**To:** Design office
**Subject:** Small underwater inspection ROV, kick-off

Water companies and port authorities want to look at intake screens, shafts and quay walls without sending a diver. They buy by public tender, about 100 vehicles a year in all. We will offer a small tethered observation ROV that one person can carry and launch.

What it has to do:

- Work at 100 m depth (IP68), in fresh and sea water up to 25 °C.
- Pass a 250 mm square opening in a deck grating, and fit a case 400 mm long inside. Mass at most 5 kg.
- Swim ahead at 0.5 m/s in still water, turn on the spot, rise and sink.
- Give a colour picture by its own light, and look 45° up and down while the vehicle stays level.
- Float level and rise slowly if power fails: 0 to 0.5 N of net lift in either water, reset at the quay.
- Carry the authorities' sound and pressure recorder: a round board of 42 mm, a pack of three 14500 cells 54 mm long, a hydrophone and a pressure sensor. They open it without opening the vehicle.
- Survive an 80 N pull at the stern when it is hauled in.

The existing surface unit gives 180 V DC, floating from earth. The tether's loop is up to 20 ohms. The vehicle may draw 250 W at most.

Tenders score repair. Whatever fouls or breaks most often must be changed at the quay with hand tools, and a failed drive must be replaceable without opening the dry electronics.

Factory cost should stay under 4,500 euros, without tether and surface unit. We are a small instrument machine shop with two fitters, and there is no budget for moulds or dies.

**Design reasoning**

**Fitting it through the grating**

The 250 mm opening and the 400 mm case decide the layout. At 100 m the water presses with 1.0 MPa, so I want few dry volumes, all round and small.

The recorder could share the main hull. Laid end to end, the pack and the board with its plugs add about 60 mm to a vehicle that already needs about 358, which makes 418 and misses the case. However they are packed, the authority would have to open my electronics. So the recorder gets its own housings. One housing on the centre line would stand where the vertical drives belong, so I use two, one on each side, level with the float's foot: battery to port, logger to starboard.

The hull is a 75 mm aluminium tube, 102 long with a 3 mm wall: 1.0 × 37.5 / 3 = 12.5 MPa of hoop stress, which 6061-T6 carries easily. It lies forward, with a dome for the camera. Its caps are pressed on to the tube by the water, and their M3 screws only hold them in air. The side housings could be aluminium too, but the cost aim points to 63 × 3.8 PVC pressure pipe. As an endlessly long tube it buckles at 2 × 3000 / 0.86 × (3.8 / 59.2)³ = 1.8 MPa, and these are short.

Three routed acetal rings and two polypropylene side beams make the frame. Polypropylene is lighter than water, so the beams cost no lift. The stern ring has two eyes for the hauling rope, each between two of the ring's screws. The rope's legs spread, so 80 N gives each eye bar 40 N aft and about 44 N inward. As a beam of 18 mm span and 4 × 10 section that is 180 / 67 + 198 / 27 = 10 MPa, a fraction of what acetal takes. Each screw sees 20 N.

**Four propellers and no shaft through a wall**

Two stern drives 154 mm apart push and turn the vehicle. A single vertical drive would turn it by its own torque, so I use two, 50 mm apart, with propellers of opposite hand. They blow up through 43 mm wells in the float.

A shaft seal is the cheap way out of a dry motor. An O-ring on a 4 mm shaft, pressed by 1.0 MPa over 1.2 mm, drags with π × 4 × 1.2 × 0.3 × 2 = 9 N mm. That is over a quarter of what a 22 W motor gives, and the seal wears. I take a magnetic coupling instead. A six-pole ring magnet on the motor turns inside a closed acetal cup with a 1.1 mm wall, and a second one runs outside in water. The cup's wall sees 1.0 × 8.05 / 1.1 = 7 MPa, and its 1.5 mm floor 0.75 × (6.95 / 1.5)² = 16 MPa with a clamped edge, or up to 27 MPa on so thin a wall. That is still under half of acetal's yield.

A 39 mm propeller at 5,900 rpm gives about 5.3 N with a thrust coefficient of 0.24. It needs 0.029 N m, and bushes and bell take about 0.003. The motor is rated at 0.032, so there is no steady margin: the controller holds the current and the speed settles where it may. The coupling should hold 0.125 N m, twice the 0.06 peak, and slips on a blow.

Brushed motors need two wires each and a simple bridge. The propellers are bought model-boat mouldings, since we can't pay for a mould. The four drives share most of their pieces. The vertical ones have longer cans and longer, thicker tie bars, and one propeller is of the other hand. Three bars and two laser-cut plates clamp each stack. The sealing bores and spigots are turned, so they come out round.

A propeller sits on a cross pin under a screwed spinner. It comes off through the duct, whose 41 mm throat leaves 1 mm round the blades. Each drive has a wet plug on its nose cap, so it can be replaced with the hull shut.

**Looking up and down**

Tilting the camera inside the dry dome needs no wet joint. A 13 g servo swings it 50° each way, with hard stops at 55°. At 50° the lens rim still clears the dome by 1.7 mm. The mount and cradle are printed in nylon, because servo frame, far pivot and stops then come in one piece without tooling. Two lamps stand beside the hull, away from the lens axis. Two polyethylene hoops reach 8.5 mm ahead of the dome and take the knocks.

**Power and cables**

At the 250 W peak the tether carries 1.73 A and loses 35 V, which leaves about 145 V. The converter works down to 120. It is screwed to a milled aluminium tray that leads the heat into the rear cap, at an estimated 1.5 K/W to the water. With 15 to 23 W lost, the tray runs 23 to 35 K above the water.

Eight cables enter through the rear cap, each in its own potted fitting, beside a vent for a vacuum test. Spare cable is coiled and tied in the stern ring.

**Level in two waters**

Lengthening the hull for buoyancy gains only 2.7 g per millimetre and would need some 280 mm more. A float of closed-cell foam on top gives 0.92 litres × 0.825 = 0.76 kg of lift and keeps the vehicle upright. The 200 kg/m³ grade stands 5 MPa, five times the pressure at depth.

I estimate a displacement of 4.22 litres. Going from sea to fresh water then loses 4.22 × 0.025 = 0.106 kg, or 1.03 N. Steel blocks of 0.19 N screw into slots in the skids: seven for sea water, two for fresh. Taking five off returns 0.95 N.

**Building and servicing it**

Drives and housings are built and sealed on the bench. The lamps are closed later, once their cables are soldered in. The hull grows from its rear cap: fittings, tray, camera, boards, then tube, rings, bow cap and dome. The vacuum test comes next, while everything is in reach. Then the frame closes round it, followed by skids, float, housings and stern drives. Propellers, anode and ballast go on last, because they come off first.

**Against the memo**

- Opening and case: met. It is 204 wide over the lamps, 223.5 high and 358 long.
- Mass: to be tested. My estimates run from 3.9 to 4.3 kg. The higher one agrees with the displacement. If it comes out light, spare ballast places take up most of the difference. The rest, about 1 N, would break the lift limit, so the float would have to be cut down.
- 100 m and IP68: to be tested in a pressure vessel. The walls worked out above hold.
- 0.5 m/s: to be tested. Taking the whole 204 × 223.5 mm front as a flat plate with a drag coefficient of 1.2 gives 7.0 N of drag against 10.6 N of static thrust, with no tether drag counted.
- Turning, rising and sinking: to be tested. Opposed stern thrust gives at most 2 × 5.3 × 0.077 = 0.8 N m, since a propeller pushes less when it runs astern.
- View: met, 50° each way. The picture by its own light is to be tested: close to the dome the hoops throw narrow shadows.
- Level and net lift: to be tested. I expect 0.2 to 0.4 N in sea water and 0.1 to 0.3 N in fresh, there with the bow about half a degree up. Squeezed foam and housings take 0.1 N at depth, so fresh water is the tight case. At 25 °C it is thinner and takes another 4.22 × 0.003 × 9.81 = 0.12 N, so the low end would sink: a sixth block must then come off, and the trim be checked again. Creep of the foam is not worked out, and must be before release.
- Recorder: met. Its housings open with the hull shut, once the bar across their forward caps is off and the ties along their cables are cut.
- 80 N pull: met, at about 10 MPa in the eye bars, where acetal yields at about 65.
- 180 V and 20 ohms: met by calculation, with 145 V at the converter.
- 250 W: to be tested. The peak of 9.4 A at 24 V is 226 W, so the converter must reach 90% efficiency. At 85% the peak would be 265 W, and the controller would have to hold it lower.
- Water at 25 °C: to be tested. The tray should reach 48 to 60 °C.
- Quay repair: drive exchange with the hull shut is met by the wet plugs, though the vertical drives are screwed between two cheeks and need part of the frame taken off. Propeller exchange is to be tested: the spinner has no flats and needs a gripping sleeve, and on the vertical drives it sits 57 mm below the float's top.
- Cost: not costed. The parts list has to be priced against the 4,500 euros before we release it. PVC pipe, brushed motors, bought propellers and shared drive parts serve it.

Some weak spots stay open. A dead stop from full speed can break a blade, so the propeller is the spare part. The vertical drives end 7 mm above the ground with no guard, and need one between the skids. Float and housings put the drag above the stern thrust, so the bow rises under way; whether the vertical pair can hold it down must be worked out. Both stern propellers have the same hand, which heels the vehicle about 3° at full thrust; one should become right-handed. The motor cans and the logger housing's aft cap are bare aluminium, insulated from the anode, and must be rinsed and inspected. The cap also carries stainless fittings, so it needs an anode of its own, and the cans need anodising.

design.py (build123d, millimetres) builds the pieces and their assembly, and ends with product, the parts list, where each made piece names the folder of its shop programs. Its other words: bodies: what moves as one, the first standing still; joins: how the copies of a body hold; joints: a tree, each at 0 in the pose drawn; order: each copy with the way it comes from, and how far; show: about six seconds of the product at work; yearly: how many are made in a year; spec: the ratings, loads, sizes and flows of such a product; drives: what moves each axis; balances: it walks, flies, swims or balances; harnesses: wires and cables with their ends, holds and runs, cut to length. Part 1 of 4:

FILE: design.py
"""Tethered micro observation ROV with four magnetically coupled thrusters, a tilting camera and two payload housings.

x points to starboard, y forward, z up; y = 0 is the aft face of the stern ring.
"""
from math import cos, radians, sin, sqrt

from build123d import *


# ISO metric threads, by their major diameter
M1_6, M2, M2_5, M3, M4, M6, M8, M16, M22 = 1.6, 2, 2.5, 3, 4, 6, 8, 16, 22
PITCH = {M1_6: 0.35, M2: 0.4, M2_5: 0.45, M3: 0.5, M4: 0.7, M6: 1, M8: 1.25, M16: 1, M22: 1}
CLEAR = {M1_6: 1.8, M2: 2.4, M2_5: 2.9, M3: 3.4, M8: 8.2}
GLAND = {1: (0.8, 1.35), 1.5: (1.2, 2), 2: (1.6, 2.65)}  # O-ring cord: depth and width of its groove, for a squeeze of 20%
SINK_M2, RAISED_SINK_M2 = 4.5, 3.9  # countersinks for an ISO 10642 and an ISO 7047 head
M3_WASHER, M8_WASHER = 0.5, 1.6
PILOT_HOLE = 1.7  # for a thread-forming screw of 2 mm
BOARD_T, BOARD_HOLE = 1.6, 3.2
SPIGOT_PLAY = 0.08
LEAD_IN = 0.4
PEG_D, PEG_L, PEG_HOLE, PEG_DEPTH = 5.5, 2, 5.4, 2.3  # spacers and legs are pressed in by a peg before their screws go in

# Skids and legs
SKID_D, SKID_AFT, SKID_L = 20, -29, 310
SKID_R, LEG_ANGLE = 86, 36  # from the hull's axis, and off upright
SLOT_W, SLOT_FLOOR, SLOT_END = 12, 7, 9
SKID_SEAT, SKID_COUNTERBORE, WEIGHT_COUNTERBORE = 4, 8, 6.5
LEG_D, STEEL_LEG_D, LEG_SEAT = 10, 12, 51.5
LEG_L = SKID_R - SLOT_FLOOR - LEG_SEAT
SLEEVE_D, SLEEVE_L, SLEEVE_LIFT = 17, 16, 1.5
WEIGHT_W, WEIGHT_T, WEIGHT_L, WEIGHT_PITCH = 11.112, 12.7, 20, 21  # bar of 7/16 x 1/2 inch; each weighs 0.19 N in water
SKID_HOLES = [-10 + WEIGHT_PITCH * k for k in (0, *range(2, 13))]
WEIGHT_HOLES = ((4, 5, 6, 11), (5, 8, 11))  # port and starboard, as trimmed for sea water; for fresh water all but the two at the bow come off
AXIS_Z = SKID_D / 2 + SKID_R * cos(radians(LEG_ANGLE))

# Thruster: z runs from the outer face of the propeller-side clamp plate toward the propeller
POD_X, POD_Y = 77, 12.5
LIFT_Y, LIFT_Z = (80, 130), 114  # either side of the centres of mass and drag
POD_D, PILOT_D = 32, 28.8
PLATE_T, PLATE_D, PLATE_BORE, LOBE_R, LOBE_BLEND = 1.52, 33, 29, 2.2, 5
TIE_R, TIE_W, TIE_T, TIE_EDGE, TIE_HOLE, TIE_THREAD = 19, 4, 3.2, 0.8, 2.2, 4.2
TIE_POSTS, TIE_TAPS = (-21, -68), (-12, -64)
CAN_D, CAN_BORE, CAN_SEAT, CAN_TOP = 31.75, 27, 28.5, -19.5  # tube of 1 1/4 inch
STERN_CAN_END, VERTICAL_CAN_END = -78, -91
POD_SPIGOT, POD_CORD = 5, 1.5
CUP_SEAL_Z, NOSE_SEAL_Z = CAN_TOP - 2.2, 2.2
NOSE_SHOULDER, NOSE_END, NOSE_EDGE = -2, -16, 3  # the nose cap's sizes run from the can's end
NOSE_POCKET, NOSE_FLOOR, NOSE_WELL_D, NOSE_WELL_X, NOSE_WELL_FLOOR = 20, -5, 10, -4.5, -14
NOSE_FLAT, NOSE_FLAT_TOP, NOSE_PORT_Z = 12.5, -5.3, -10.6
NOSE_TURNS = (90, 270, 90, 180)  # the sockets look down on the stern pods, to port on the aft thruster and ahead on the forward one
PLUG_TURNS = (180, 180, 90, 65)  # each angled plug looks toward its cable's port in the hull
STACK_CORD = 2  # an O-ring under the nose's clamp plate keeps the stack tight over its tolerances
NOSE_FLANGE = NOSE_SHOULDER - GLAND[STACK_CORD][0]
CONE_FOOT, CONE_START, CONE_END, CONE_TIP = -17.5, 2, 12, 28.5
CONE_NECK_D, CONE_NOSE_D, CONE_TIP_D, CONE_SHOULDER, CONE_ROUND = 16, 13.6, 7.6, 24, 9
CONE_ROOM, CONE_ROOM_TOP, CONE_RECESS, CONE_FLOOR = 25.5, 0.5, 11, 4.5
FLOOD_D, FLOOD_Z, FILTER_D, FILTER_L, FILTER_SEAT, FILTER_DEPTH = 2, -5.5, 3.2, 2.5, 3, 2.7
CUP_D, CUP_BORE, CUP_TOP, CUP_FLOOR, CUP_PILOT = 16.1, 13.9, -3.1, 1.5, 1.5
MOTOR_D, MOTOR_L, MOTOR_Z, MOTOR_BOSS, MOTOR_PCD = 26, 42, -28, 10, 17
MOTOR_SHAFT, MOTOR_SHAFT_L, MOTOR_FLAT, TAB_X, TAB_L = 3, 13, 1.1, 5, 2.5
MOTOR_PLATE_T, MOTOR_PLATE_D, PRESS = 2.5, 28, 0.05
HUB_D, HUB_Z, SET_SCREW_Z = 12, -24.5, -17.5  # a key reaches the set screw over the rim of the can; without the hub, the motor leaves by the nose
MAGNET_Z, MAGNET_L, INNER_MAGNET = -15, 9, (8, 13)
OUTER_MAGNET_Z, OUTER_MAGNET_L, OUTER_MAGNET = -14, 8, (18, 22)
BOND = 0.1  # play of a bonded seat
BELL_D, BELL_ROOM, BELL_FLOOR, BELL_TOP, BELL_BOSS, BELL_END, BELL_VENT = 24, 17, -2, -0.5, 9, 3.55, 2
SHAFT_D, SHAFT_PRESS, SHAFT_PLAY, SHAFT_FOOT, SHAFT_END, SHAFT_THREAD = 4, 0.025, 0.05, -1.2, 43.5, 6
PIN_D, PIN_L, PIN_Z, PIN_SLOT = 1.5, 6, 32, 1.6
BUSH_D, BUSH_L, BUSH_FLANGE, BUSH_FACE, BUSH_T = 5.5, 4, 7, 6, 0.75
WASHER_Z, WASHER_T = 29.7, 0.5
PROP_D, PROP_PITCH, PROP_HUB, PROP_EDGE, PROP_ANGLE = 39, 34, 7, 42.3, -30
SPINNER_D, SPINNER_L, SPINNER_SHOULDER, SPINNER_BLEND, SPINNER_TIP = 6.2, 9, 3.2, 6, 0.7
SPINNER_STEM, SPINNER_RELIEF = 5.5, (1.5, 1.5)
# Blade sections: angle, share of the radius, and thickness along the shaft at the tip and at the root
BLADE = [(0, 0.98, 0.8, 1.3), (14, 1, 1.1, 2.2), (28, 0.97, 1.3, 2.7), (42, 0.9, 1.4, 2.8), (55, 0.81, 1.4, 2.6), (66, 0.69, 1.3, 2.2), (74, 0.54, 1.2, 1.7), (80, 0.33, 1.1, 1.2)]
ROOT_R, ROOT_BLEND_R, ROOT_FLARE = 2.7, 5, 0.45  # the blend from each blade into the hub
DUCT_D, DUCT_TAIL_D, DUCT_Z, DUCT_L, DUCT_LAND = 47, 43.5, 17.5, 34, 9
DUCT_SEAT, DUCT_THROAT = 42.5, 41
STRUT_D, STRUT_Z, STRUT_FOOT, STRUT_SEAT, STRUT_THREAD = 5, 21.5, 4, 4.9, 6.4
STRUT_L = sqrt((DUCT_SEAT - SPIGOT_PLAY) ** 2 - STRUT_D**2) / 2 - STRUT_FOOT
POST_D, POST_L, POST_ANGLE, POST_TIP_D, POST_TAPER = 7, 13.5, 30, 5.7, 3
POST_STEM, POST_RELIEF, POST_THREAD = 8, (3, 2), 6
# Its wet socket and angled plug, from the flat on the nose cap
WET_FLANGE, WET_FLATS, WET_NOSE, WET_FACE, WET_STEM, WET_CORE = (10, 1.5), 8, 3.5, 6.5, 12, 3.6
WET_RING_D, WET_RING_TOP, WET_PLUG_D, WET_PLUG_AXIS, WET_PLUG_TOP, WET_PLUG_REACH = 9, 7.5, 7, 10.7, 14, 10
CONTACTS, CONTACT_D, CONTACT_L = (-0.9, 0.9), 0.8, 3

# Frame
RING_D, RING_BORE, RING_T = 105, 91, 10
RING_SCREW_X, RING_SCREW_Z = 48, 10.5
BAND_R, SPARE_ANGLE, SPARE_D, STUD_ANGLE = 49, 38, 3.2, 246
EYE_R, EYE_BAR = 14, 4
MID_Y, BOW_Y = 164, 256
PYLON_W, PYLON_WINDOW, PYLON_WINDOW_Z, MID_TOP = 53, (33, 34), 76, 56
CHEEK_T, CHEEK_AFT, CHEEK_L, CHEEK_Z, CHEEK_H = 10, 42, 104, 22, 90
CHEEK_X = TIE_R * cos(radians(30)) + TIE_W / 2
SPACER_D, SPACER_L, CHEEK_SPACERS = 8, 16, (62, 112)
CHEEK_TIES, CHEEK_TIE_EDGE = (100, 74), 6
STRINGER_X, STRINGER_T, STRINGER_H = CHEEK_X + CHEEK_T + SPACER_L, 12, 30
STRINGER_L = BOW_Y - RING_T
MID_SLOT_L, MID_SLOT_W = 4.8, 3.2  # the mid ring follows the hull's length, so that the tube alone bears the caps
BUMPER_X, BUMPER_T, BUMPER_H, BUMPER_L, BUMPER_BAND, BUMPER_CORNER = 49, 8, 56, 46, 9, 22  # the hoops stand 8.5 ahead of the dome
BUMPER_SCREW_Z = (BUMPER_H - BUMPER_BAND) / 2

# Float
FLOAT_W, FLOAT_H, FLOAT_Z, FLOAT_AFT = 63, 54, 169.5, -13
FLOAT_FORE = 270  # centre of the round bow
LIP_H, GROOVE_H, FLOAT_EDGE, LIP_EDGE = 5.3, 9.5, 3, 2
GROOVE_TOP = FLOAT_Z + LIP_H + GROOVE_H
WELL_D, PYLON_SLOT = 43, 10.6
SIDE_FLOAT_T, SIDE_FLOAT_Y, SIDE_FLOAT_TOP, SIDE_FLOAT_FOOT = 14.5, (46, 146), 98, (66, 36)  # of the float's foam; the stringer's cable ties pass beside it
RAIL_W, RAIL_T = 8, 9
RAIL_Z = GROOVE_TOP - RAIL_T / 2
LUG_D, LUG_T, LUG_R, LUG_ANGLE, LUG_HOLE, LUG_STEP = 10, 5.4, 32.5, 32, 4.2, 14
FOAM_W, FOAM_H, FOAM_DEPTH, FOAM_SIDE, FOAM_CORNER, FOAM_EDGES = 57, 48, 18, 7, 9, (2, 4)
FOAM_TIES = [(-32, 142, 5), (-37.5, 155, 3)]  # y, z and diameter of the holes for the ties
BIG_TIE, SMALL_TIE = (3.6, 1.2), (2.5, 1)  # strap width and thickness
# The hanger's way about the float's stern: angle from astern, radius, z, and how far the strap's face looks upward
HANGER = [(-46, 35, 155.1, -70), (-48.5, 36.9, 158.5, -10), (-49, 36.5, 165, 15), (-47.5, 33.3, 171.3, 25), (-45, 31.4, 174.6, 50), (-42, 29.5, 175.35, 90), (-38, 27.7, 175.9, 55), (-33, 27.3, 178.8, 5), (-27, 27.3, 179.8, 0), (-17, 27.2, 180, 0),
          (0, 27.1, 179.6, 0), (20, 27.1, 178.8, 0), (32, 27.3, 177.2, 5), (39.5, 27.75, 175.85, 55), (44, 29.8, 175.35, 90), (47.5, 31.8, 174.3, 40), (49, 34.2, 169.8, 25), (49.5, 36.6, 164.5, 15), (49, 37.2, 159, -10), (46, 35, 155.1, -70)]
HANGER_HEADS = (8, 18)  # the stations at which its two heads sit

# Side housings
SIDE_X, SIDE_Z, SIDE_D = 63.5, AXIS_Z + 69.5, 63
SIDE_SEAT = 58
SIDE_BORE = 55.4  # EN 1452 pipe 63 x 3.8
SADDLE_T, SADDLE_EDGE = 8, 3
SADDLE_HORN, SADDLE_LOBE = (3.5, 34.5), (5.5, 29)  # radius of each, and its angle above or below the bar, about the housing that it touches
SADDLE_DIP, SADDLE_BLEND, SADDLE_PLAY = 62, 3.5, 0.2  # the slope from each horn down under the float
SADDLE_SCREW_X, SADDLE_SCREW_Z, BAR_SCREW_X = 18, 51, 14
FORWARD_SADDLE_W, FORWARD_SADDLE_H, FORWARD_SADDLE_DROP, FORWARD_SADDLE_CORNER = 74, 44, 2.5, 5
GUIDE_D, GUIDE_L, GUIDE_THREAD = 5, 10, 8  # the forward saddle slides 1 each way on two shoulder screws, so the housings set the distance between the bars
GRIP_D, GRIP_T, PRY_R, PRY_GAP = 66, 5, 30, 2  # flange of the forward caps
YOKE_Y = MID_Y - (GUIDE_L - SADDLE_T) / 2
SIDE_AFT = -SPACER_L - SADDLE_T
SIDE_FORE = YOKE_Y - GRIP_T
CAP_L, CAP_CORD, CAP_SEALS = 16, 2, (3.5, 8.5)  # seals from the cap's inner end
CAP_SCREWS, SENSOR_CAP_SCREWS = (-16, 16), (-24.5, -16)
FORWARD_CAP_SCREWS, FORWARD_ROOM, FORWARD_FLOOR, FORWARD_SEAT = (-21, 21), 49, 13, CAP_L + 0.5
SERVICE_PIN_R, CAP_PORT_R, CAP_PORTS = 1.8, 15, {"cable": 270, "service": 55, "relief": 125}
SENSOR_CAP_L, CAP_ROOM, CAP_FLOOR = 32, 44, 10.5
OPEN_HOLE_R, OPEN_HOLE_ANGLES, OPEN_HOLE_MOUTH = 16, (55, -65), 3.8
GUARD_D, GUARD_H, GUARD_ROOM, GUARD_THREAD, GUARD_PCD, GUARD_HOLE, GUARD_ANGLE = 23, 10, 8.5, 6.5, 14.5, 1.5, 25
BAR_W, BAR_T, BAR_EDGE, BAR_PORT, BAR_STARBOARD = 8, 4, 0.8, -90, 51.5
HYDRO_Y, HYDRO_ANGLE, HYDRO_SEAT, HYDRO_HOLE = -10, 230, 28.3, 10.4
HYDRO = {"collar": (10, 3.2), "hexagon": (8, 6.5), "neck": (11.5, 8), "body": (14, 11.5)}  # size across, and length
HYDRO_HEAD = (19.5, 13.5)
HYDRO_THREAD, HYDRO_CORD = 6.5, 1
RELIEF = [HYDRO_Y - SIDE_AFT + s * 5.5 for s in (-1, 1)]  # here the bore stands back, so that the cap's seals pass the cross hole uncut
LOGGER_D, LOGGER_PITCH, LOGGER_LIFT, LOGGER_ANGLE = 42, 30, 25, 140
CELL_D, PACK_L, CUSHION_T, CUSHION_SQUEEZE = 15, 54, 6, 2
PACK_FLOOR = -CELL_D * (1 + 1 / sqrt(3)) / 2
HOLDER_WALL, HOLDER_END, HOLDER_FRONT, HOLDER_PLAY, HOLDER_RIM, PACK_TIES = 2, 3, 8, 0.4, -4, (12, 42)
HOLDER_D = 53.5  # passes the narrowest bore of EN 1452 pipe 63 x 3.8
PACK_Y = YOKE_Y - FORWARD_FLOOR - 2 * LOGGER_LIFT - BOARD_T - HOLDER_FRONT - PACK_L
BATTERY_BOARD_W, BATTERY_BOARD_L = 39, 28
PLUGS = {"JST PH 2": (5.8, 4.5, 6), "JST GH 2": (3.8, 4.2, 4.2), "JST GH 3": (5, 4.2, 4.2), "JST GH 4": (6.2, 4.2, 4.2)}  # the plug across, and the height of its socket
LOGGER_SOCKETS = {"supply": ("JST PH 2", (15, 2)), "hydrophone": ("JST GH 2", (6, 14)), "pressure": ("JST GH 3", (-15.5, -2)), "data": ("JST GH 4", (-3, 14.5))}

# Pressure hull
HULL_D, HULL_BORE, HULL_PLAY = 75, 69, 0.3
HULL_L = BOW_Y + RING_T - MID_Y
FLANGE_D, FLANGE_T, FLANGE_PCD, HULL_SPIGOT = 88, 4, 82, 12
PORT_R = 26.5
PORTS = {"starboard lamp": (10, 42), "tether": (50, 45), "accessory": (90, 50), "port lamp": (170, 138), "port": (210, 235), "aft": (250, 258), "forward": (290, 305), "starboard": (330, 305)}  # place and way of each elbow
VENT_PORT, VENT_WAY, DEPTH_AT = 130, 165, (0, -9.5)
ANODE_D, ANODE_T, STRAP_W, STRAP_T, STRAP_DROP, STRAP_REACH = 16, 5, 12, 2.28, 14.5, 20
ELBOW_D, ELBOW_H, ELBOW_AXIS, ELBOW_REACH, LONG_STEM, SHORT_STEM = 13, 11, 7, 12, 21, 11
ELBOW_FLANGE, ELBOW_CORE, SENSOR_NOSE, FLATS = 3, 5, 6, 14
NOSE_L, NOSE_PITCH, COUPLING_D, KNOB_TOP, INSERT_D = 4, 0.5, 12, 15.2, 6  # service socket and logger switch
DOME_R, DOME_WALL, DOME_FLANGE, DOME_FLANGE_T, DOME_SEAL = 30, 3.5, 74, 4, 64
DOME_RING_T, DOME_RING_BORE = 7, 68
TRAY_Y = MID_Y + HULL_SPIGOT
TRAY_T, TRAY_W, TRAY_NECK, TRAY_FLANGE, TRAY_FLANGE_T, TRAY_SCREW = 3.5, 56, 28, 12.5, 4, (8, 8)
TRAY_SHOULDER, TRAY_NOTCH, TRAY_END, TRAY_GAP = 193, 242, 253, 40
BED_W, BED_H, BED_END = 39.2, 3, 235.5
LINK_Y, LINK_W, LINK_DEPTH = 235, 16, 3  # the notch in the control board that its supply wires pass
LINK_PEG_X, LINK_PEG_PITCH, LINK_PEG_D = -14.2, 12.5, 1.7  # the pegs of its supply socket
CONTROL_W, CONTROL_L, CONTROL_Y, CONTROL_HOLES, CONTROL_LIFT = 56, 66, 220, [(-24, -23), (24, -23), (-24, 29), (24, 29)], 5
POWER_W, POWER_L, POWER_AHEAD, POWER_Y, POWER_HOLES, POWER_LIFT = 42, 62, 4, 210, [(-16.5, -12), (16.5, -12), (-16.5, 22), (16.5, 22)], 11
CONVERTER_W, CONVERTER_L, CONVERTER_H, CONVERTER_PINS, PIN_HOLE = 23, 48, 7.5, (10, 42), 1.3
CONVERTER_EARS, CONVERTER_EAR_T, PAD_T = 30, 2, 0.3
BRIDGE_PITCH, BRIDGE_Y, GAP_PAD_W, GAP_PAD_L = 10, -19.3, 15, 10  # the control board's four H-bridges, and the pad behind each pair

# Camera tilt, about the servo's own axes
TILT_Y, TILT_RANGE, TILT_STOP = 264, 50, 55
SERVO_X, SERVO_LEAD = 2, (-4.6, -12)
SERVO_L, SERVO_W, SERVO_NOSE, SERVO_UP, SERVO_DOWN = 22.8, 12.2, 6.1, 6.8, 15.9
SERVO_EARS, SERVO_EAR_T, SERVO_HOLES, SERVO_COLLAR, SPLINE_D, SPLINE_TOP = 32.3, 2.5, (-19.2, 8.6), 10.8, 4.8, 13.8
MOUNT_TOP, MOUNT_BACK, MOUNT_BEAM, MOUNT_FRAME, MOUNT_WALL, MOUNT_FOOT = 9, -27, 5, 6, 2.2, 3
MOUNT_SCREW = (24, 238)
ARM_W, ARM_T, WEB_R, WEB_T, PIVOT_D = 10, 3, 13.5, 2, 4
ARM_SCREW_R, ARM_SCREW_Y = 12.5, 2.3
HORN_HUB, HORN_FOOT, HORN_W, HORN_T, HORN_SCREWS = 7, 11.3, 5, 1.5, (8.5, 13)
WALL_Z = -SERVO_DOWN - 0.2 - MOUNT_WALL
CAMERA_W, CAMERA_L, CAMERA_LENS, CAMERA_REACH, CAMERA_PITCH = 19, 7, 10, 15, 14

# Lamps
LAMP_X, LAMP_Y, LAMP_RISE, LAMP_D = 89, 204, 16, 26
LAMP_L, LAMP_FLOOR, LAMP_THREAD, LAMP_RELIEF, LED_D, LED_L = 32, 12, 4.5, (20.5, 2), 18, 14
LENS_D, LENS_T, LENS_SPIGOT, LENS_SEAL_Z, BEZEL_D, BEZEL_LIP = 20.6, 2, 5, -2.7, LAMP_D, (17, 1.5)
LENS_R, LENS_ROOM, LENS_RISE, LED_TOWER = 8.2, 9.525, 4, 8  # the dome's room is cut by a ball mill of 3/8 inch
LAMP_LEAD_D, LAMP_GLAND_D, LAMP_GLAND_L, LAMP_GLAND_STEM, GLAND_NUT_D, GLAND_NUT_L = 3, 10, 13, 6, 7, 7
LAMP_SCREWS = [(-4.5, 7), (-4.5, -7)]
BRACKET_T, BRACKET_FOOT, BRACKET_PITCH = 8, 16, 8

# What hangs in the stern ring
ROPE_D = 4
KNOTS = [((-40, -5, 79.5), (-36.5, -10, 67), 9.5), ((40, -6, 80), (28, -9, 73), 11.5)]  # from, to, diameter
KNOT_TAILS, KNOT_TAIL_L = [((-1, -1.5, 2), (0, -3, -1)), ((2.5, -1, -0.5), (-1, -2, -3))], 6  # the cut ends: from each knot's end, and their way
LOOP_KNOT, BRIDLE_SAG = (-2, -16, 50), {-1: (-25, -14.8, 59.5), 1: (15, -13, 62)}
SHACKLE_AT, SHACKLE_TURN, SHACKLE_W, SHACKLE_L, SHACKLE_D, SHACKLE_PIN = (-2, -17, 25.5), 25, 12, 19, 3, 3.5
SHACKLE_EYE = (4.2, 7.8)  # its faces, from the middle
SOCKET_AT, SOCKET_LEAN = (-36, -8, 114), 13.5
SOCKET_TIE_AT = (SOCKET_AT[0] + 2 * sin(radians(SOCKET_LEAN)), SOCKET_AT[1], SOCKET_AT[2] - 2 * cos(radians(SOCKET_LEAN)))
FITTING_AT, FITTING_WAY, FITTING_L = (-29.5, 11.2, 109), (12, -7, -12), 20
FITTING_TAIL_D, FITTING_TAIL_L = 5, 10  # its moulded tail lies across the stern ring, in the tie that holds the tether socket
SPLICE_FROM, SPLICE_WAY, SPLICE_L, SPLICE_D = (-14.5, -0.5, 53), (17, 5, 33), 36, 13
COIL_TIE_X = 4
LEAD_D = 4

# Patterns that two pieces share
SIDES, THIRDS = (-1, 1), (0, 120, 240)
RING_MIDDLES = (RING_T / 2, BOW_Y + RING_T / 2)
CHEEK_SCREWS = [(y + s * TIE_R / 2, LIFT_Z + z) for y, s in zip(LIFT_Y, SIDES) for z in TIE_TAPS]
STERN_BAR_SCREWS = [x - SIDE_X for x in CAP_SCREWS] + [x + SIDE_X for x in SENSOR_CAP_SCREWS]
FORWARD_BAR_SCREWS = [x + s * SIDE_X for s in SIDES for x in FORWARD_CAP_SCREWS]
SADDLE_SCREWS = [(s * SADDLE_SCREW_X, AXIS_Z + SADDLE_SCREW_Z - SIDE_Z) for s in SIDES]
CONTROL_SCREWS = [(x, CONTROL_Y + y) for x, y in CONTROL_HOLES]
POWER_SCREWS = [(x, POWER_Y + y) for x, y in POWER_HOLES]
CONVERTER_SCREWS = [(s * CONVERTER_EARS / 2, POWER_Y) for s in SIDES]
MOUNT_SCREWS = [(s * MOUNT_SCREW[0], MOUNT_SCREW[1]) for s in SIDES]
CAMERA_SCREWS = [s * CAMERA_PITCH / 2 - SERVO_X for s in SIDES]
LOGGER_POSTS = [(s * LOGGER_PITCH / 2, 0) for s in SIDES]
FOAM_AT = (0, SIDE_AFT - BAR_T, FLOAT_Z - FOAM_H)
FOAM_TIE_SPAN = -SPACER_L - FOAM_TIES[0][0] - BIG_TIE[1] / 2

UP = (Align.CENTER, Align.CENTER, Align.MIN)
DOWN = (Align.CENTER, Align.CENTER, Align.MAX)


def polar(r, angle):
    return r * cos(radians(angle)), r * sin(radians(angle))


def facing(at, z_dir, x_dir=None):
    return Plane(at, x_dir=x_dir, z_dir=z_dir).location


def radial(r, angle, z=0):
    """A place at radius r about z that looks outward."""
    return facing((*polar(r, angle), z), (*polar(1, angle), 0), (0, 0, 1))


def half_section(*points, rounds=()):
    """The (radius, z) outline of a turned piece; rounds: (corner, radius)."""
    with BuildSketch() as outline:
        Polygon(*points, align=None)
        for corner, radius in rounds:
            fillet(outline.vertices().sort_by_distance(corner)[0], radius)
    return Plane.XZ * outline.sketch


def drilled(d, depth):
    Cylinder(d / 2, depth, align=DOWN, mode=Mode.SUBTRACT)


def tapped(thread, depth):
    """A thread, with its tap drill three pitches deeper."""
    drilled(thread, depth)
    drilled(thread - PITCH[thread], depth + 3 * PITCH[thread])


def peg_hole():
    """It ends in the drill's point."""
    drilled(PEG_HOLE, PEG_DEPTH)
    with Locations((0, 0, -PEG_DEPTH)):
        Cone(0, PEG_HOLE / 2, 0.3 * PEG_HOLE, align=DOWN, mode=Mode.SUBTRACT)


def seal_groove(bore, cord, z):
    """The section of an O-ring groove in a spigot."""
    depth, width = GLAND[cord]
    return half_section((bore / 2 - depth, z - width / 2), (bore / 2, z - width / 2), (bore / 2, z + width / 2), (bore / 2 - depth, z + width / 2))


def spigot_end(bore, z, way):
    """Two corners: the end of a spigot at z with its lead-in; the spigot goes on toward way."""
    r = (bore - SPIGOT_PLAY) / 2
    return [(r - LEAD_IN, z), (r, z + way * 2 * LEAD_IN)][::way]


def bore_mouth(bore, z, way):
    """Two corners: the mouth of a sealing bore at z with its 20 degree lead-in."""
    return [(bore / 2 + 0.5, z), (bore / 2, z + way * 1.4)][::-way]


def sleeve(outside, bore, length):
    with BuildPart() as tube:
        with BuildSketch():
            Circle(outside / 2)
            Circle(bore / 2, mode=Mode.SUBTRACT)
        extrude(amount=length)
    return tube.part


def pillar(outside, bore, length, bevel=0):
    """A sleeve above z = 0, with its peg below."""
    with BuildPart() as post:
        Cylinder(outside / 2, length, align=UP)
        Cylinder(PEG_D / 2, PEG_L, align=DOWN)
        chamfer(post.edges().sort_by(Axis.Z)[0], 0.3)
        if bevel:
            chamfer(post.edges().sort_by(Axis.Z)[-1], bevel)
        Hole(bore / 2)
    return post.part


# ---------------------------------------------------------------- frame
def ring_outline(top):
    """A disc with the pylon that rises from it."""
    with BuildSketch() as outline:
        Circle(RING_D / 2)
        Rectangle(PYLON_W, top, align=(Align.CENTER, Align.MIN))
        fillet([v for v in outline.vertices() if 1 < v.Y < top - 1], 6)
    return outline.sketch


def end_ring_features():
    """What the stern ring and the bow ring share: pylon window, leg seats, and the holes for stringers and rails."""
    with BuildSketch() as window:
        with Locations((0, PYLON_WINDOW_Z)):
            RectangleRounded(*PYLON_WINDOW, 6)
    extrude(window.sketch, RING_T, mode=Mode.SUBTRACT)
    with GridLocations(2 * RING_SCREW_X, 2 * RING_SCREW_Z, 2, 2):
        Hole(CLEAR[M3] / 2)
    with Locations(*[radial(LEG_SEAT, 270 + s * LEG_ANGLE, RING_T / 2) for s in SIDES]):
        Box(2 * RING_T, RING_D / 4, 5, align=UP, mode=Mode.SUBTRACT)
        tapped(M3, 8)
    with Locations(*[facing((s * PYLON_W / 2, RAIL_Z - AXIS_Z, RING_T / 2), (s, 0, 0)) for s in SIDES]):
        tapped(M3, 9)


def make_stern_ring():
    with BuildPart() as ring:
        extrude(ring_outline(GROOVE_TOP - AXIS_Z), RING_T)
        with BuildSketch() as opening:
            Circle(RING_BORE / 2)
            with GridLocations(2 * BAND_R, 0, 2, 1):
                Circle(EYE_R, mode=Mode.SUBTRACT)
            fillet([v for v in opening.vertices() if abs(v.Y) > 1], 2.2)
        extrude(amount=RING_T, mode=Mode.SUBTRACT)
        with BuildSketch() as eyes:  # for the bridle
            with GridLocations(2 * BAND_R, 0, 2, 1):
                Circle(EYE_R - EYE_BAR)
            Circle(RING_BORE / 2, mode=Mode.INTERSECT)
            fillet([v for v in eyes.vertices() if abs(v.Y) > 1], 2.2)
        extrude(amount=RING_T, mode=Mode.SUBTRACT)
        with GridLocations(*polar(2 * BAND_R, SPARE_ANGLE), 2, 2):
            Hole(SPARE_D / 2)
        with Locations(polar(BAND_R, STUD_ANGLE)):
            Hole(M2 / 2)
        with Locations(*[(s * SADDLE_SCREW_X, SADDLE_SCREW_Z) for s in SIDES]):
            Hole(M3 / 2)
        end_ring_features()
    return ring.part


def make_mid_ring():
    with BuildPart() as ring:
        extrude(ring_outline(MID_TOP), RING_T)
        Box(2 * STRINGER_X, 2 * RING_D, RING_T, align=UP, mode=Mode.INTERSECT)
        Hole((HULL_D + HULL_PLAY) / 2)
        with PolarLocations(FLANGE_PCD / 2, 6, 30):
            Hole(M3 / 2)
        with Locations(*[(s * SADDLE_SCREW_X, SADDLE_SCREW_Z) for s in SIDES]):
            Hole(M4 / 2)
        with Locations(*[radial(STRINGER_X, a, RING_T / 2) for a in (0, 180)]):
            drilled(M3, RING_T)
    return ring.part


def make_bow_ring():
    ears = (2 * BUMPER_X + BUMPER_T + 2, BUMPER_H + 2)
    with BuildPart() as ring:
        with BuildSketch() as outline:
            add(ring_outline(GROOVE_TOP - AXIS_Z))
            RectangleRounded(*ears, 3)
            fillet([v for v in outline.vertices() if abs(abs(v.Y) - ears[1] / 2) < 0.01 and abs(v.X) < BUMPER_X], 6)
        extrude(amount=RING_T)
        Hole((HULL_D + HULL_PLAY) / 2)
        with PolarLocations(FLANGE_PCD / 2, 6, 30):
            Hole(M3 / 2)
        with GridLocations(2 * BUMPER_X, 2 * BUMPER_SCREW_Z, 2, 2):
            Hole(CLEAR[M3] / 2)
        end_ring_features()
    return ring.part


def make_bumper():
    """A hoop beside the dome; its feet stand on x = 0."""
    with BuildPart() as hoop:
        with BuildSketch():
            RectangleRounded(2 * BUMPER_L, BUMPER_H, BUMPER_CORNER)
            RectangleRounded(2 * (BUMPER_L - BUMPER_BAND), BUMPER_H - 2 * BUMPER_BAND, BUMPER_CORNER - BUMPER_BAND, mode=Mode.SUBTRACT)
            split(bisect_by=Plane.YZ)
        extrude(amount=BUMPER_T / 2, both=True)
        with Locations(*[facing((0, s * BUMPER_SCREW_Z, 0), (-1, 0, 0)) for s in SIDES]):
            tapped(M3, 9)
    return hoop.part


def post_seat(up, y):
    """Where a pod post stands on the starboard stringer, about the hull's axis."""
    way = Vector(cos(radians(POST_ANGLE)), 0, up * sin(radians(POST_ANGLE)))
    x, z = polar(TIE_R, up * (90 + POST_ANGLE))
    return facing(Vector(POD_X + x, y, z) - way * (TIE_T / 2 + POST_L), way, (0, 1, 0))


def make_stringer():
    outer = STRINGER_X + STRINGER_T
    with BuildPart() as stringer:
        with Locations((STRINGER_X, RING_T, 0)):
            Box(STRINGER_T, STRINGER_L, STRINGER_H, align=(Align.MIN, Align.MIN, Align.CENTER))
        with Locations(*[post_seat(up, 0) for up in SIDES]):  # bevels for the posts
            Box(3 * STRINGER_L, STRINGER_H, STRINGER_T, align=UP, mode=Mode.SUBTRACT)
        with Locations(*[post_seat(up, POD_Y - z) for up in SIDES for z in TIE_POSTS]):
            drilled(M4, POST_STEM + 0.5)
            drilled(M4 - PITCH[M4], 14)
        across = [(y, 0) for y in CHEEK_SPACERS] + [(LAMP_Y - BRACKET_T / 2, s * BRACKET_PITCH / 2) for s in SIDES]
        with Locations(*[facing((outer, y, z), (1, 0, 0)) for y, z in across]):
            drilled(CLEAR[M3], STRINGER_T)
        with Locations(*[facing((STRINGER_X, y, 0), (-1, 0, 0)) for y in CHEEK_SPACERS]):
            peg_hole()
        with BuildSketch(Plane.YZ.offset(STRINGER_X)):
            with Locations((MID_Y + RING_T / 2, 0)):
                SlotOverall(MID_SLOT_L, MID_SLOT_W)
        extrude(amount=STRINGER_T, mode=Mode.SUBTRACT)
        with Locations(*[facing((RING_SCREW_X, y, s * RING_SCREW_Z), (0, way, 0)) for y, way in ((RING_T, -1), (BOW_Y, 1)) for s in SIDES]):
            tapped(M3, 9)
    return stringer.part


def make_cheek():
    with BuildPart() as cheek:
        with BuildSketch():
            with Locations((CHEEK_AFT, CHEEK_Z)):
                RectangleRounded(CHEEK_L, CHEEK_H, 6, align=Align.MIN)
            with Locations(*CHEEK_SCREWS):
                Circle(CLEAR[M2] / 2, mode=Mode.SUBTRACT)
            with Locations(*[(y, AXIS_Z) for y in CHEEK_SPACERS]):
                Circle(M3 / 2, mode=Mode.SUBTRACT)
            with Locations(*[(y, CHEEK_Z + CHEEK_H - CHEEK_TIE_EDGE) for y in CHEEK_TIES]):
                Circle(CLEAR[M3] / 2, mode=Mode.SUBTRACT)
        extrude(amount=CHEEK_T)
    return cheek.part


def make_frame_spacer():
    return pillar(SPACER_D, CLEAR[M3], SPACER_L)


def make_pod_post():
    """Its stem is screwed into the stringer; its head carries a tie bar, and tapers to clear the can."""
    r, (neck, relief) = POST_D / 2, POST_RELIEF
    with BuildPart() as post:
        revolve(half_section((0, -POST_STEM), (M4 / 2 - LEAD_IN, -POST_STEM), (M4 / 2, LEAD_IN - POST_STEM), (M4 / 2, -relief), (neck / 2, -relief), (neck / 2, 0),
                             (r, 0), (r, POST_L - POST_TAPER), (POST_TIP_D / 2, POST_L), (0, POST_L)))
        with Locations((0, 0, POST_L)):
            tapped(M2, POST_THREAD)
    return post.part


def make_leg():
    return pillar(LEG_D, CLEAR[M3], LEG_L)


def make_steel_leg():
    return pillar(STEEL_LEG_D, CLEAR[M3], LEG_L, bevel=1.2)


def make_leg_sleeve():
    return sleeve(SLEEVE_D, STEEL_LEG_D + 0.1, SLEEVE_L)


def make_skid():
    """Along y, with the slot toward +z."""
    r, fore = SKID_D / 2, SKID_AFT + SKID_L
    with BuildPart() as skid:
        with BuildSketch():
            with Locations((0, (SKID_AFT + fore) / 2)):
                SlotOverall(SKID_L, SKID_D, rotation=90)
            split(bisect_by=Plane.YZ)
        revolve(axis=Axis.Y)
        with BuildSketch(Plane.XY.offset(SLOT_FLOOR)):
            with Locations((0, (SKID_AFT + fore) / 2)):
                SlotOverall(SKID_L - 2 * SLOT_END, SLOT_W, rotation=90)
        extrude(amount=r, mode=Mode.SUBTRACT)
        with Locations(*[facing((0, y, -r), (0, 0, -1)) for y in RING_MIDDLES]):
            CounterBoreHole(CLEAR[M3] / 2, SKID_COUNTERBORE / 2, r - SKID_SEAT)
        with Locations(*[(0, y, SLOT_FLOOR) for y in RING_MIDDLES]):
            drilled(PEG_HOLE, PEG_DEPTH)
        with Locations(*[facing((0, y, -r), (0, 0, -1)) for y in SKID_HOLES]):  # the weights' screws go in from outside
            CounterBoreHole(CLEAR[M3] / 2, WEIGHT_COUNTERBORE / 2, r - SKID_SEAT)
    return skid.part


def make_trim_weight():
    with BuildPart() as weight:
        Box(WEIGHT_W, WEIGHT_L, WEIGHT_T, align=UP)
        with Locations(facing((0, 0, 0), (0, 0, -1))):
            tapped(M3, 6.5)
    return weight.part


# ---------------------------------------------------------------- float and foam
def make_float():
    middle, straight = (FLOAT_AFT + FLOAT_FORE) / 2, FLOAT_FORE - FLOAT_AFT
    with BuildPart() as block:
        for z, height, width in ((0, LIP_H, FLOAT_W), (LIP_H, GROOVE_H, PYLON_W), (LIP_H + GROOVE_H, FLOAT_H - LIP_H - GROOVE_H, FLOAT_W)):
            with BuildSketch(Plane.XY.offset(z)):
                with Locations((0, middle)):
                    SlotCenterToCenter(straight, width, rotation=90)
            extrude(amount=height)
        for level, radius in enumerate((FLOAT_EDGE, LIP_EDGE, LIP_EDGE, FLOAT_EDGE)):
            fillet(block.faces().filter_by(Plane.XY).sort_by(Axis.Z)[level].outer_wire().edges(), radius)
        with Locations(*[(0, y) for y in LIFT_Y]):  # wells over the vertical thrusters
            Hole(WELL_D / 2)
        with Locations(*[(0, y) for y in RING_MIDDLES]):  # slots for the pylons
            Box(2 * FLOAT_W, PYLON_SLOT, LIP_H + GROOVE_H, align=UP, mode=Mode.SUBTRACT)
    return block.part


def make_side_float():
    """It fills the bay between cheek and stringer; it is pushed on to the two spacers, and notched for a cheek screw."""
    with BuildPart() as slab:
        with BuildSketch() as side:
            Polygon(*zip(SIDE_FLOAT_Y, SIDE_FLOAT_FOOT), *[(y, SIDE_FLOAT_TOP) for y in SIDE_FLOAT_Y[::-1]], align=None)
            with Locations(CHEEK_SCREWS[-1]):
                SlotCenterPoint((SPACER_D / 2, 0), (0, 0), SPACER_D + 1, mode=Mode.SUBTRACT)
            fillet([v for v in side.vertices() if round(v.X) in SIDE_FLOAT_Y], LIP_EDGE)
            with Locations(*[(y, AXIS_Z) for y in CHEEK_SPACERS]):
                Circle(SPACER_D / 2 - PRESS, mode=Mode.SUBTRACT)
        extrude(amount=SIDE_FLOAT_T)
    return slab.part


def make_float_rail():
    """The starboard rail, about its middle plane; turned over, it is the port one."""
    r = PYLON_W / 2 + RAIL_W / 2
    x, y = polar(LUG_R, LUG_ANGLE)
    lugs = [(x, FLOAT_AFT - y), (x, FLOAT_FORE + y)]
    with BuildPart() as rail:
        with BuildSketch() as plan:
            with Locations((0, (FLOAT_AFT + FLOAT_FORE) / 2)):
                SlotCenterToCenter(FLOAT_FORE - FLOAT_AFT, PYLON_W + 2 * RAIL_W, rotation=90)
                SlotCenterToCenter(FLOAT_FORE - FLOAT_AFT, PYLON_W, rotation=90, mode=Mode.SUBTRACT)
            Polygon((0, FLOAT_AFT), (2 * x, FLOAT_AFT - 2 * y), (2 * x, FLOAT_FORE + 2 * y), (0, FLOAT_FORE), align=None, mode=Mode.INTERSECT)
            with Locations(*[(px * r / LUG_R, end + (py - end) * r / LUG_R) for (px, py), end in zip(lugs, (FLOAT_AFT, FLOAT_FORE))]):
                Circle(RAIL_W / 2)
            with Locations(*lugs):
                Circle(LUG_D / 2)
            fillet([v for v in plan.vertices() if x < v.X < PYLON_W / 2 + RAIL_W - 0.1 and abs(abs(v.Y - (FLOAT_AFT + FLOAT_FORE) / 2) - (FLOAT_FORE - FLOAT_AFT) / 2 - y) > 0.1], 3.5)
        extrude(amount=RAIL_T / 2, both=True)
        with Locations(*[(px, py, s * (LUG_T + RAIL_T) / 2) for px, py in lugs for s in SIDES]):  # room for the ties
            Box(3 * LUG_D, LUG_STEP, RAIL_T, mode=Mode.SUBTRACT)
        with Locations(*lugs):
            Hole(LUG_HOLE / 2)
        with Locations(*[facing((r + RAIL_W / 2, py, 0), (1, 0, 0)) for py in RING_MIDDLES]):
            drilled(CLEAR[M3], RAIL_W)
    return rail.part


def make_foam_block():
    half = FOAM_W / 2
    with BuildPart() as foam:
        with BuildSketch() as plan:
            with BuildLine():
                Polyline((half, -FOAM_SIDE), (half, 0), (-half, 0), (-half, -FOAM_SIDE))
                ThreePointArc((-half, -FOAM_SIDE), (0, -FOAM_DEPTH), (half, -FOAM_SIDE))
            make_face()
            fillet(plan.vertices().group_by(Axis.Y)[0], FOAM_CORNER)
        extrude(amount=FOAM_H)
        for end, radius in zip((0, -1), FOAM_EDGES):
            fillet([e for e in foam.faces().sort_by(Axis.Z)[end].edges() if e.center().Y < -0.1], radius)
        for y, z, d in FOAM_TIES:
            with Locations(facing((half, y - FOAM_AT[1], z - FOAM_AT[2]), (1, 0, 0))):
                drilled(d, FOAM_W)
    return foam.part


# ---------------------------------------------------------------- thruster
def motor_can(end):
    seat, plate = CAN_SEAT / 2, MOTOR_PLATE_D / 2
    low, high = end + POD_SPIGOT + 0.5, CAN_TOP - POD_SPIGOT - 0.5
    with BuildPart() as can:
        revolve(half_section((CAN_D / 2, end), (CAN_D / 2, CAN_TOP), *bore_mouth(CAN_SEAT, CAN_TOP, -1), (seat, high), (plate, high - 0.5), (plate, MOTOR_Z),
                             (CAN_BORE / 2, MOTOR_Z), (CAN_BORE / 2, low), (seat, low), *bore_mouth(CAN_SEAT, end, 1)))
    return can.part


def make_stern_motor_can():
    return motor_can(STERN_CAN_END)


def make_vertical_motor_can():
    return motor_can(VERTICAL_CAN_END)


def make_motor_plate():
    with BuildPart() as plate:
        Cylinder((MOTOR_PLATE_D + PRESS) / 2, MOTOR_PLATE_T, align=UP)
        chamfer(plate.edges().sort_by(Axis.Z)[0], 0.3)
        Hole(MOTOR_BOSS / 2)
        with Locations(*[(s * MOTOR_PCD / 2, 0, MOTOR_PLATE_T) for s in SIDES]):
            CounterSinkHole(CLEAR[M2] / 2, SINK_M2 / 2, counter_sink_angle=90)
    return plate.part


def make_magnet_hub():
    """It is set with a depth gauge from the rim of the can, and stands clear of the cup's floor, which sinks under pressure."""
    stem = (INNER_MAGNET[0] - BOND) / 2
    top = MAGNET_Z + MAGNET_L
    with BuildPart() as hub:
        revolve(half_section((0, HUB_Z), (HUB_D / 2, HUB_Z), (HUB_D / 2, MAGNET_Z), (stem, MAGNET_Z), (stem, top - LEAD_IN), (stem - LEAD_IN, top), (0, top)))
        with Locations(facing((0, 0, HUB_Z), (0, 0, -1))):
            CounterSinkHole(MOTOR_SHAFT / 2, MOTOR_SHAFT / 2 + LEAD_IN, counter_sink_angle=90)
        with Locations(radial(HUB_D / 2, 90, SET_SCREW_Z)):
            drilled(M3, HUB_D / 2)
    return hub.part


def make_separating_cup():
    end, pilot = CAN_TOP - POD_SPIGOT, CONE_FOOT + CUP_PILOT
    with BuildPart() as cup:
        revolve(half_section((0, end), *spigot_end(CAN_SEAT, end, 1), ((CAN_SEAT - SPIGOT_PLAY) / 2, CAN_TOP), (POD_D / 2, CAN_TOP), (POD_D / 2, CONE_FOOT),
                             ((CONE_ROOM - SPIGOT_PLAY) / 2, CONE_FOOT), *spigot_end(CONE_ROOM, pilot, -1), (CUP_D / 2, pilot), (CUP_D / 2, CUP_TOP), (0, CUP_TOP)))
        revolve(seal_groove(CAN_SEAT, POD_CORD, CUP_SEAL_Z), mode=Mode.SUBTRACT)
        with Locations((0, 0, CUP_TOP - CUP_FLOOR)):
            drilled(CUP_BORE, CUP_TOP - end)
    return cup.part


def make_rotor_bell():
    """The shaft is pressed in until it stands on the floor of its seat."""
    seat, top = (OUTER_MAGNET[1] + BOND) / 2, OUTER_MAGNET_Z + OUTER_MAGNET_L
    with BuildPart() as bell:
        revolve(half_section((seat + 0.3, MAGNET_Z), (BELL_D / 2, MAGNET_Z), (BELL_D / 2, BELL_TOP), (BELL_BOSS / 2, BELL_TOP), (BELL_BOSS / 2, BELL_END), (0, BELL_END),
                             (0, BELL_FLOOR), (BELL_ROOM / 2, BELL_FLOOR), (BELL_ROOM / 2, top), (seat, top), (seat, MAGNET_Z + 0.3)))
        with Locations((0, 0, BELL_END)):
            CounterSinkHole(SHAFT_D / 2, SHAFT_D / 2 + 0.3, BELL_END - SHAFT_FOOT, 90)
        Hole(BELL_VENT / 2)
    return bell.part

def make_magnet_potting():
    """Epoxy, cast round a mandrel: it covers the two faces of the outer magnet that the bell leaves open."""
    seat, bore, top = (OUTER_MAGNET[1] + BOND) / 2, OUTER_MAGNET[0] / 2, OUTER_MAGNET_Z + OUTER_MAGNET_L
    with BuildPart() as potting:
        revolve(half_section((BELL_ROOM / 2, MAGNET_Z), (seat + 0.3, MAGNET_Z), (seat, MAGNET_Z + 0.3), (seat, OUTER_MAGNET_Z), (bore, OUTER_MAGNET_Z), (bore, top), (BELL_ROOM / 2, top)))
    return potting.part


def make_propeller_shaft():
    """Its seat in the bell has a straight knurl."""
    seat, run, step = (SHAFT_D + SHAFT_PRESS) / 2, (SHAFT_D - SHAFT_PLAY) / 2, BELL_END - LEAD_IN
    with BuildPart() as shaft:
        revolve(half_section((0, SHAFT_FOOT), (seat, SHAFT_FOOT), (seat, step), (run, step), (run, SHAFT_END), (0, SHAFT_END)))
        ends = shaft.edges().filter_by(GeomType.CIRCLE).sort_by(Axis.Z)
        chamfer([ends[0], ends[-1]], LEAD_IN)
        with Locations(radial(SHAFT_D, 90, PIN_Z)):
            drilled(PIN_D, 2 * SHAFT_D)
        with Locations((0, 0, SHAFT_END)):
            tapped(M2, SHAFT_THREAD)
    return shaft.part


def make_tail_cone():
    neck, shoulder = (CONE_NECK_D / 2, CONE_END), (CONE_NOSE_D / 2, CONE_SHOULDER)
    with BuildPart() as cone:
        revolve(half_section((CONE_ROOM / 2 + LEAD_IN, CONE_FOOT), (POD_D / 2, CONE_FOOT), (POD_D / 2, -PLATE_T), (PILOT_D / 2, -PLATE_T), (PILOT_D / 2, CONE_START),
                             neck, shoulder, (CONE_TIP_D / 2, CONE_TIP), (0, CONE_TIP), (0, CONE_FLOOR), (CONE_RECESS / 2, CONE_FLOOR), (CONE_RECESS / 2, CONE_ROOM_TOP),
                             (CONE_ROOM / 2, CONE_ROOM_TOP), (CONE_ROOM / 2, CONE_FOOT + LEAD_IN), rounds=[(neck, CONE_ROUND), (shoulder, CONE_ROUND)]))
        Hole(BUSH_D / 2)
        with Locations(*[radial(CONE_NECK_D / 2, a, STRUT_Z) for a in THIRDS]):
            drilled(STRUT_SEAT, CONE_NECK_D / 2 - STRUT_FOOT)
        with Locations(*[radial(POD_D / 2, a, FLOOD_Z) for a in THIRDS]):  # filtered water reaches the bushes here
            drilled(FILTER_SEAT, FILTER_DEPTH)
            drilled(FLOOD_D, POD_D / 4)
    return cone.part


def make_nose_cap():
    """The socket is screwed into a flat on its side, and its leads rise through a well to the motor."""
    with BuildPart() as cap:
        revolve(half_section((0, NOSE_END), (PILOT_D / 2, NOSE_END), (PILOT_D / 2, NOSE_SHOULDER), (PLATE_D / 2, NOSE_SHOULDER), (PLATE_D / 2, 0), ((CAN_SEAT - SPIGOT_PLAY) / 2, 0),
                             *spigot_end(CAN_SEAT, POD_SPIGOT, -1), (NOSE_POCKET / 2, POD_SPIGOT), (NOSE_POCKET / 2, NOSE_FLOOR), (0, NOSE_FLOOR), rounds=[((PILOT_D / 2, NOSE_END), NOSE_EDGE)]))
        revolve(seal_groove(CAN_SEAT, POD_CORD, NOSE_SEAL_Z), mode=Mode.SUBTRACT)
        with Locations((NOSE_WELL_X, 0, NOSE_FLOOR)):
            drilled(NOSE_WELL_D, NOSE_FLOOR - NOSE_WELL_FLOOR)
        with Locations((NOSE_FLAT, 0, NOSE_FLAT_TOP)):
            Box(PILOT_D, PILOT_D, -NOSE_END, align=(Align.MIN, Align.CENTER, Align.MAX), mode=Mode.SUBTRACT)
        with Locations(radial(NOSE_FLAT, 0, NOSE_PORT_Z)):
            drilled(M6, NOSE_FLAT - NOSE_WELL_X)
    return cap.part


def make_clamp_plate():
    with BuildPart() as plate:
        with BuildSketch() as outline:
            Circle(PLATE_D / 2)
            with PolarLocations(TIE_R / 2, 3):
                SlotCenterToCenter(TIE_R, 2 * LOBE_R)
            offset(amount=LOBE_BLEND)
            offset(amount=-LOBE_BLEND)
            Circle(PLATE_BORE / 2, mode=Mode.SUBTRACT)
            with PolarLocations(TIE_R, 3):
                Circle(CLEAR[M1_6] / 2, mode=Mode.SUBTRACT)
        extrude(amount=PLATE_T)
    return plate.part


def tie_bar(can_end, thickness, stations, hole):
    """Drawn bar with rounded edges, from one clamp plate to the other."""
    end = can_end + NOSE_FLANGE
    with BuildPart() as bar:
        with BuildSketch(Plane.XY.offset(end)):
            RectangleRounded(TIE_W, thickness, TIE_EDGE)
        extrude(amount=-PLATE_T - end)
        with Locations(facing((0, 0, -PLATE_T), (0, 0, 1)), facing((0, 0, end), (0, 0, -1))):
            tapped(M1_6, TIE_THREAD)
        with Locations(*[radial(thickness / 2, 90, z) for z in stations]):
            drilled(hole, thickness)
    return bar.part


def make_stern_tie_bar():
    return tie_bar(STERN_CAN_END, TIE_T, TIE_POSTS, TIE_HOLE)


def make_vertical_tie_bar():
    return tie_bar(VERTICAL_CAN_END, TIE_W, TIE_TAPS, M2)


def make_duct():
    land, tail = DUCT_Z + DUCT_LAND, DUCT_Z + DUCT_L
    with BuildPart() as duct:
        revolve(half_section((DUCT_D / 2 - 1, DUCT_Z), (DUCT_D / 2, DUCT_Z), (DUCT_D / 2, land), (DUCT_TAIL_D / 2, tail), (DUCT_THROAT / 2, tail), (DUCT_THROAT / 2, land + 6),
                             (DUCT_SEAT / 2, land), (DUCT_SEAT / 2, DUCT_Z + 1.5), rounds=[((DUCT_D / 2, land), 60)]))
        with Locations(*[radial(DUCT_D / 2, a, STRUT_Z) for a in THIRDS]):
            CounterSinkHole(CLEAR[M2] / 2, RAISED_SINK_M2 / 2, DUCT_D / 4, 90)
    return duct.part


def make_duct_strut():
    """Its foot is pressed into the tail cone; the duct is screwed to its head."""
    with BuildPart() as strut:
        Cylinder(STRUT_D / 2, STRUT_L, align=UP)
        chamfer(strut.edges().sort_by(Axis.Z)[0], LEAD_IN)
        with Locations((0, 0, STRUT_L)):
            tapped(M2, STRUT_THREAD)
    return strut.part


def make_spinner():
    """Screwed home on the shaft's end, it keeps the propeller on its drive pin."""
    r, (neck, relief) = SPINNER_D / 2, SPINNER_RELIEF
    with BuildPart() as spinner:
        with BuildSketch(Plane.XZ) as ogive:
            Polygon((-r, 0), (r, 0), (r, SPINNER_SHOULDER), (0, SPINNER_L), (-r, SPINNER_SHOULDER), align=None)
            fillet(ogive.vertices().group_by(Axis.Y)[1], SPINNER_BLEND)
            fillet(ogive.vertices().sort_by(Axis.Y)[-1], SPINNER_TIP)
            split(bisect_by=Plane.YZ)
        revolve()
        revolve(half_section((0, 0), (neck / 2, 0), (neck / 2, -relief), (M2 / 2, -relief), (M2 / 2, 0.3 - SPINNER_STEM), (M2 / 2 - 0.3, -SPINNER_STEM), (0, -SPINNER_STEM)))
    return spinner.part


# ---------------------------------------------------------------- pressure hull
def make_hull_tube():
    with BuildPart() as tube:
        revolve(half_section((HULL_D / 2, 0), (HULL_D / 2, HULL_L), *bore_mouth(HULL_BORE, HULL_L, -1), *bore_mouth(HULL_BORE, 0, 1)))
    return tube.part


def hull_cap_features():
    """A flange above z = 0, and below it a spigot with two seals."""
    revolve(half_section((0, -HULL_SPIGOT), *spigot_end(HULL_BORE, -HULL_SPIGOT, 1), ((HULL_BORE - SPIGOT_PLAY) / 2, 0), (FLANGE_D / 2, 0), (FLANGE_D / 2, FLANGE_T), (0, FLANGE_T)))
    for z in CAP_SEALS:
        revolve(seal_groove(HULL_BORE, CAP_CORD, z - HULL_SPIGOT), mode=Mode.SUBTRACT)
    with PolarLocations(FLANGE_PCD / 2, 6, 30):
        Hole(CLEAR[M3] / 2)


def make_rear_cap():
    with BuildPart() as cap:
        hull_cap_features()
        with PolarLocations(PORT_R, len(PORTS) + 1, VENT_PORT):
            Hole(CLEAR[M8] / 2)
        with Locations((*DEPTH_AT, FLANGE_T)):
            Hole(M8 / 2)
        with Locations(*[facing((s * TRAY_SCREW[0], TRAY_SCREW[1], -HULL_SPIGOT), (0, 0, -1)) for s in SIDES]):
            tapped(M3, 7)
    return cap.part


def make_anode_strap():
    """Clamped on bare metal under the rear cap's lowest screw, it holds the anode under the hull, where a driver reaches it from below."""
    top, tip = STRAP_DROP + STRAP_W / 2, STRAP_REACH + STRAP_W / 2
    with BuildPart() as strap:
        with BuildSketch(Plane.YZ) as side:
            Polygon((0, 0), (tip, 0), (tip, STRAP_T), (STRAP_T, STRAP_T), (STRAP_T, top), (0, top), align=None)
            for corner, radius in (((0, 0), 2 * STRAP_T), ((STRAP_T, STRAP_T), STRAP_T)):
                fillet(side.vertices().sort_by_distance(corner)[0], radius)
        extrude(amount=STRAP_W / 2, both=True)
        fillet(strap.edges().filter_by(Axis.Y).group_by(Axis.Z)[-1] + strap.edges().filter_by(Axis.Z).group_by(Axis.Y)[-1], STRAP_W / 3)
        with Locations(facing((0, 0, STRAP_DROP), (0, -1, 0))):
            drilled(CLEAR[M3], STRAP_T)
        with Locations((0, STRAP_REACH)):
            Hole(M3 / 2)
    return strap.part


def make_bow_cap():
    with BuildPart() as cap:
        hull_cap_features()
        Hole(DOME_R)
    return cap.part


def make_dome_ring():
    """It bears on the dome's flange and stands clear of the bow cap."""
    recess, gap = DOME_FLANGE / 2 + 0.3, 0.3
    with BuildPart() as ring:
        revolve(half_section((recess, gap), (FLANGE_D / 2, gap), (FLANGE_D / 2, DOME_RING_T), (DOME_RING_BORE / 2, DOME_RING_T), (DOME_RING_BORE / 2, DOME_FLANGE_T), (recess, DOME_FLANGE_T)))
        with PolarLocations(FLANGE_PCD / 2, 6, 30):
            Hole(CLEAR[M3] / 2)
    return ring.part


def make_tray():
    """The converter is screwed to its raised bed, which leads the heat through the flange, bedded in thermal paste, into the rear cap:
    1.5 K/W to the water in all, or 25 K at full thrust. Two gap pads on its underside bring in the heat of the H-bridges."""
    half = [(TRAY_NECK / 2, TRAY_Y), (TRAY_NECK / 2, TRAY_SHOULDER), (TRAY_W / 2, TRAY_SHOULDER), (TRAY_W / 2, TRAY_END), (TRAY_GAP / 2, TRAY_END), (TRAY_GAP / 2, TRAY_NOTCH)]
    with BuildPart() as tray:
        with BuildSketch() as plan:
            Polygon(*half, *[(-x, y) for x, y in half[::-1]], align=None)
            fillet([v for v in plan.vertices() if v.Y > TRAY_Y + 1], 3.5)
        extrude(amount=-TRAY_T)
        with BuildSketch():
            add(plan.sketch)
            Rectangle(BED_W, 2 * BED_END, mode=Mode.INTERSECT)
        extrude(amount=BED_H)
        with Locations((0, TRAY_Y, 0)):
            Box(TRAY_NECK, TRAY_FLANGE_T, TRAY_FLANGE, align=(Align.CENTER, Align.MIN, Align.MIN))
        with Locations(*[facing((s * TRAY_SCREW[0], TRAY_Y, TRAY_SCREW[1]), (0, -1, 0)) for s in SIDES]):
            drilled(CLEAR[M3], TRAY_FLANGE_T)
        with Locations(*CONTROL_SCREWS, *POWER_SCREWS, *CONVERTER_SCREWS, *MOUNT_SCREWS):
            Hole(M3 / 2)
    return tray.part


def bare_board(width, length, holes, pins=None, notch=None, ahead=0):
    """Its own y points aft."""
    with BuildPart() as board:
        with BuildSketch():
            with Locations((0, -ahead)):
                RectangleRounded(width, length, 2)
            with Locations(*[(x, -y) for x, y in holes]):
                Circle(BOARD_HOLE / 2, mode=Mode.SUBTRACT)
            if notch:
                with Locations((-width / 2, -notch)):
                    RectangleRounded(2 * LINK_DEPTH, LINK_W, 1.5, mode=Mode.SUBTRACT)
                with Locations((LINK_PEG_X, -notch)), GridLocations(0, LINK_PEG_PITCH, 1, 2):
                    Circle(LINK_PEG_D / 2, mode=Mode.SUBTRACT)
            if pins:
                with GridLocations(*pins, 2, 2):
                    Circle(PIN_HOLE / 2, mode=Mode.SUBTRACT)
        extrude(amount=BOARD_T)
    return board.part


def make_control_board():
    return bare_board(CONTROL_W, CONTROL_L, CONTROL_HOLES, notch=LINK_Y - CONTROL_Y)


def make_power_board():
    return bare_board(POWER_W, POWER_L, POWER_HOLES, CONVERTER_PINS, ahead=POWER_AHEAD)
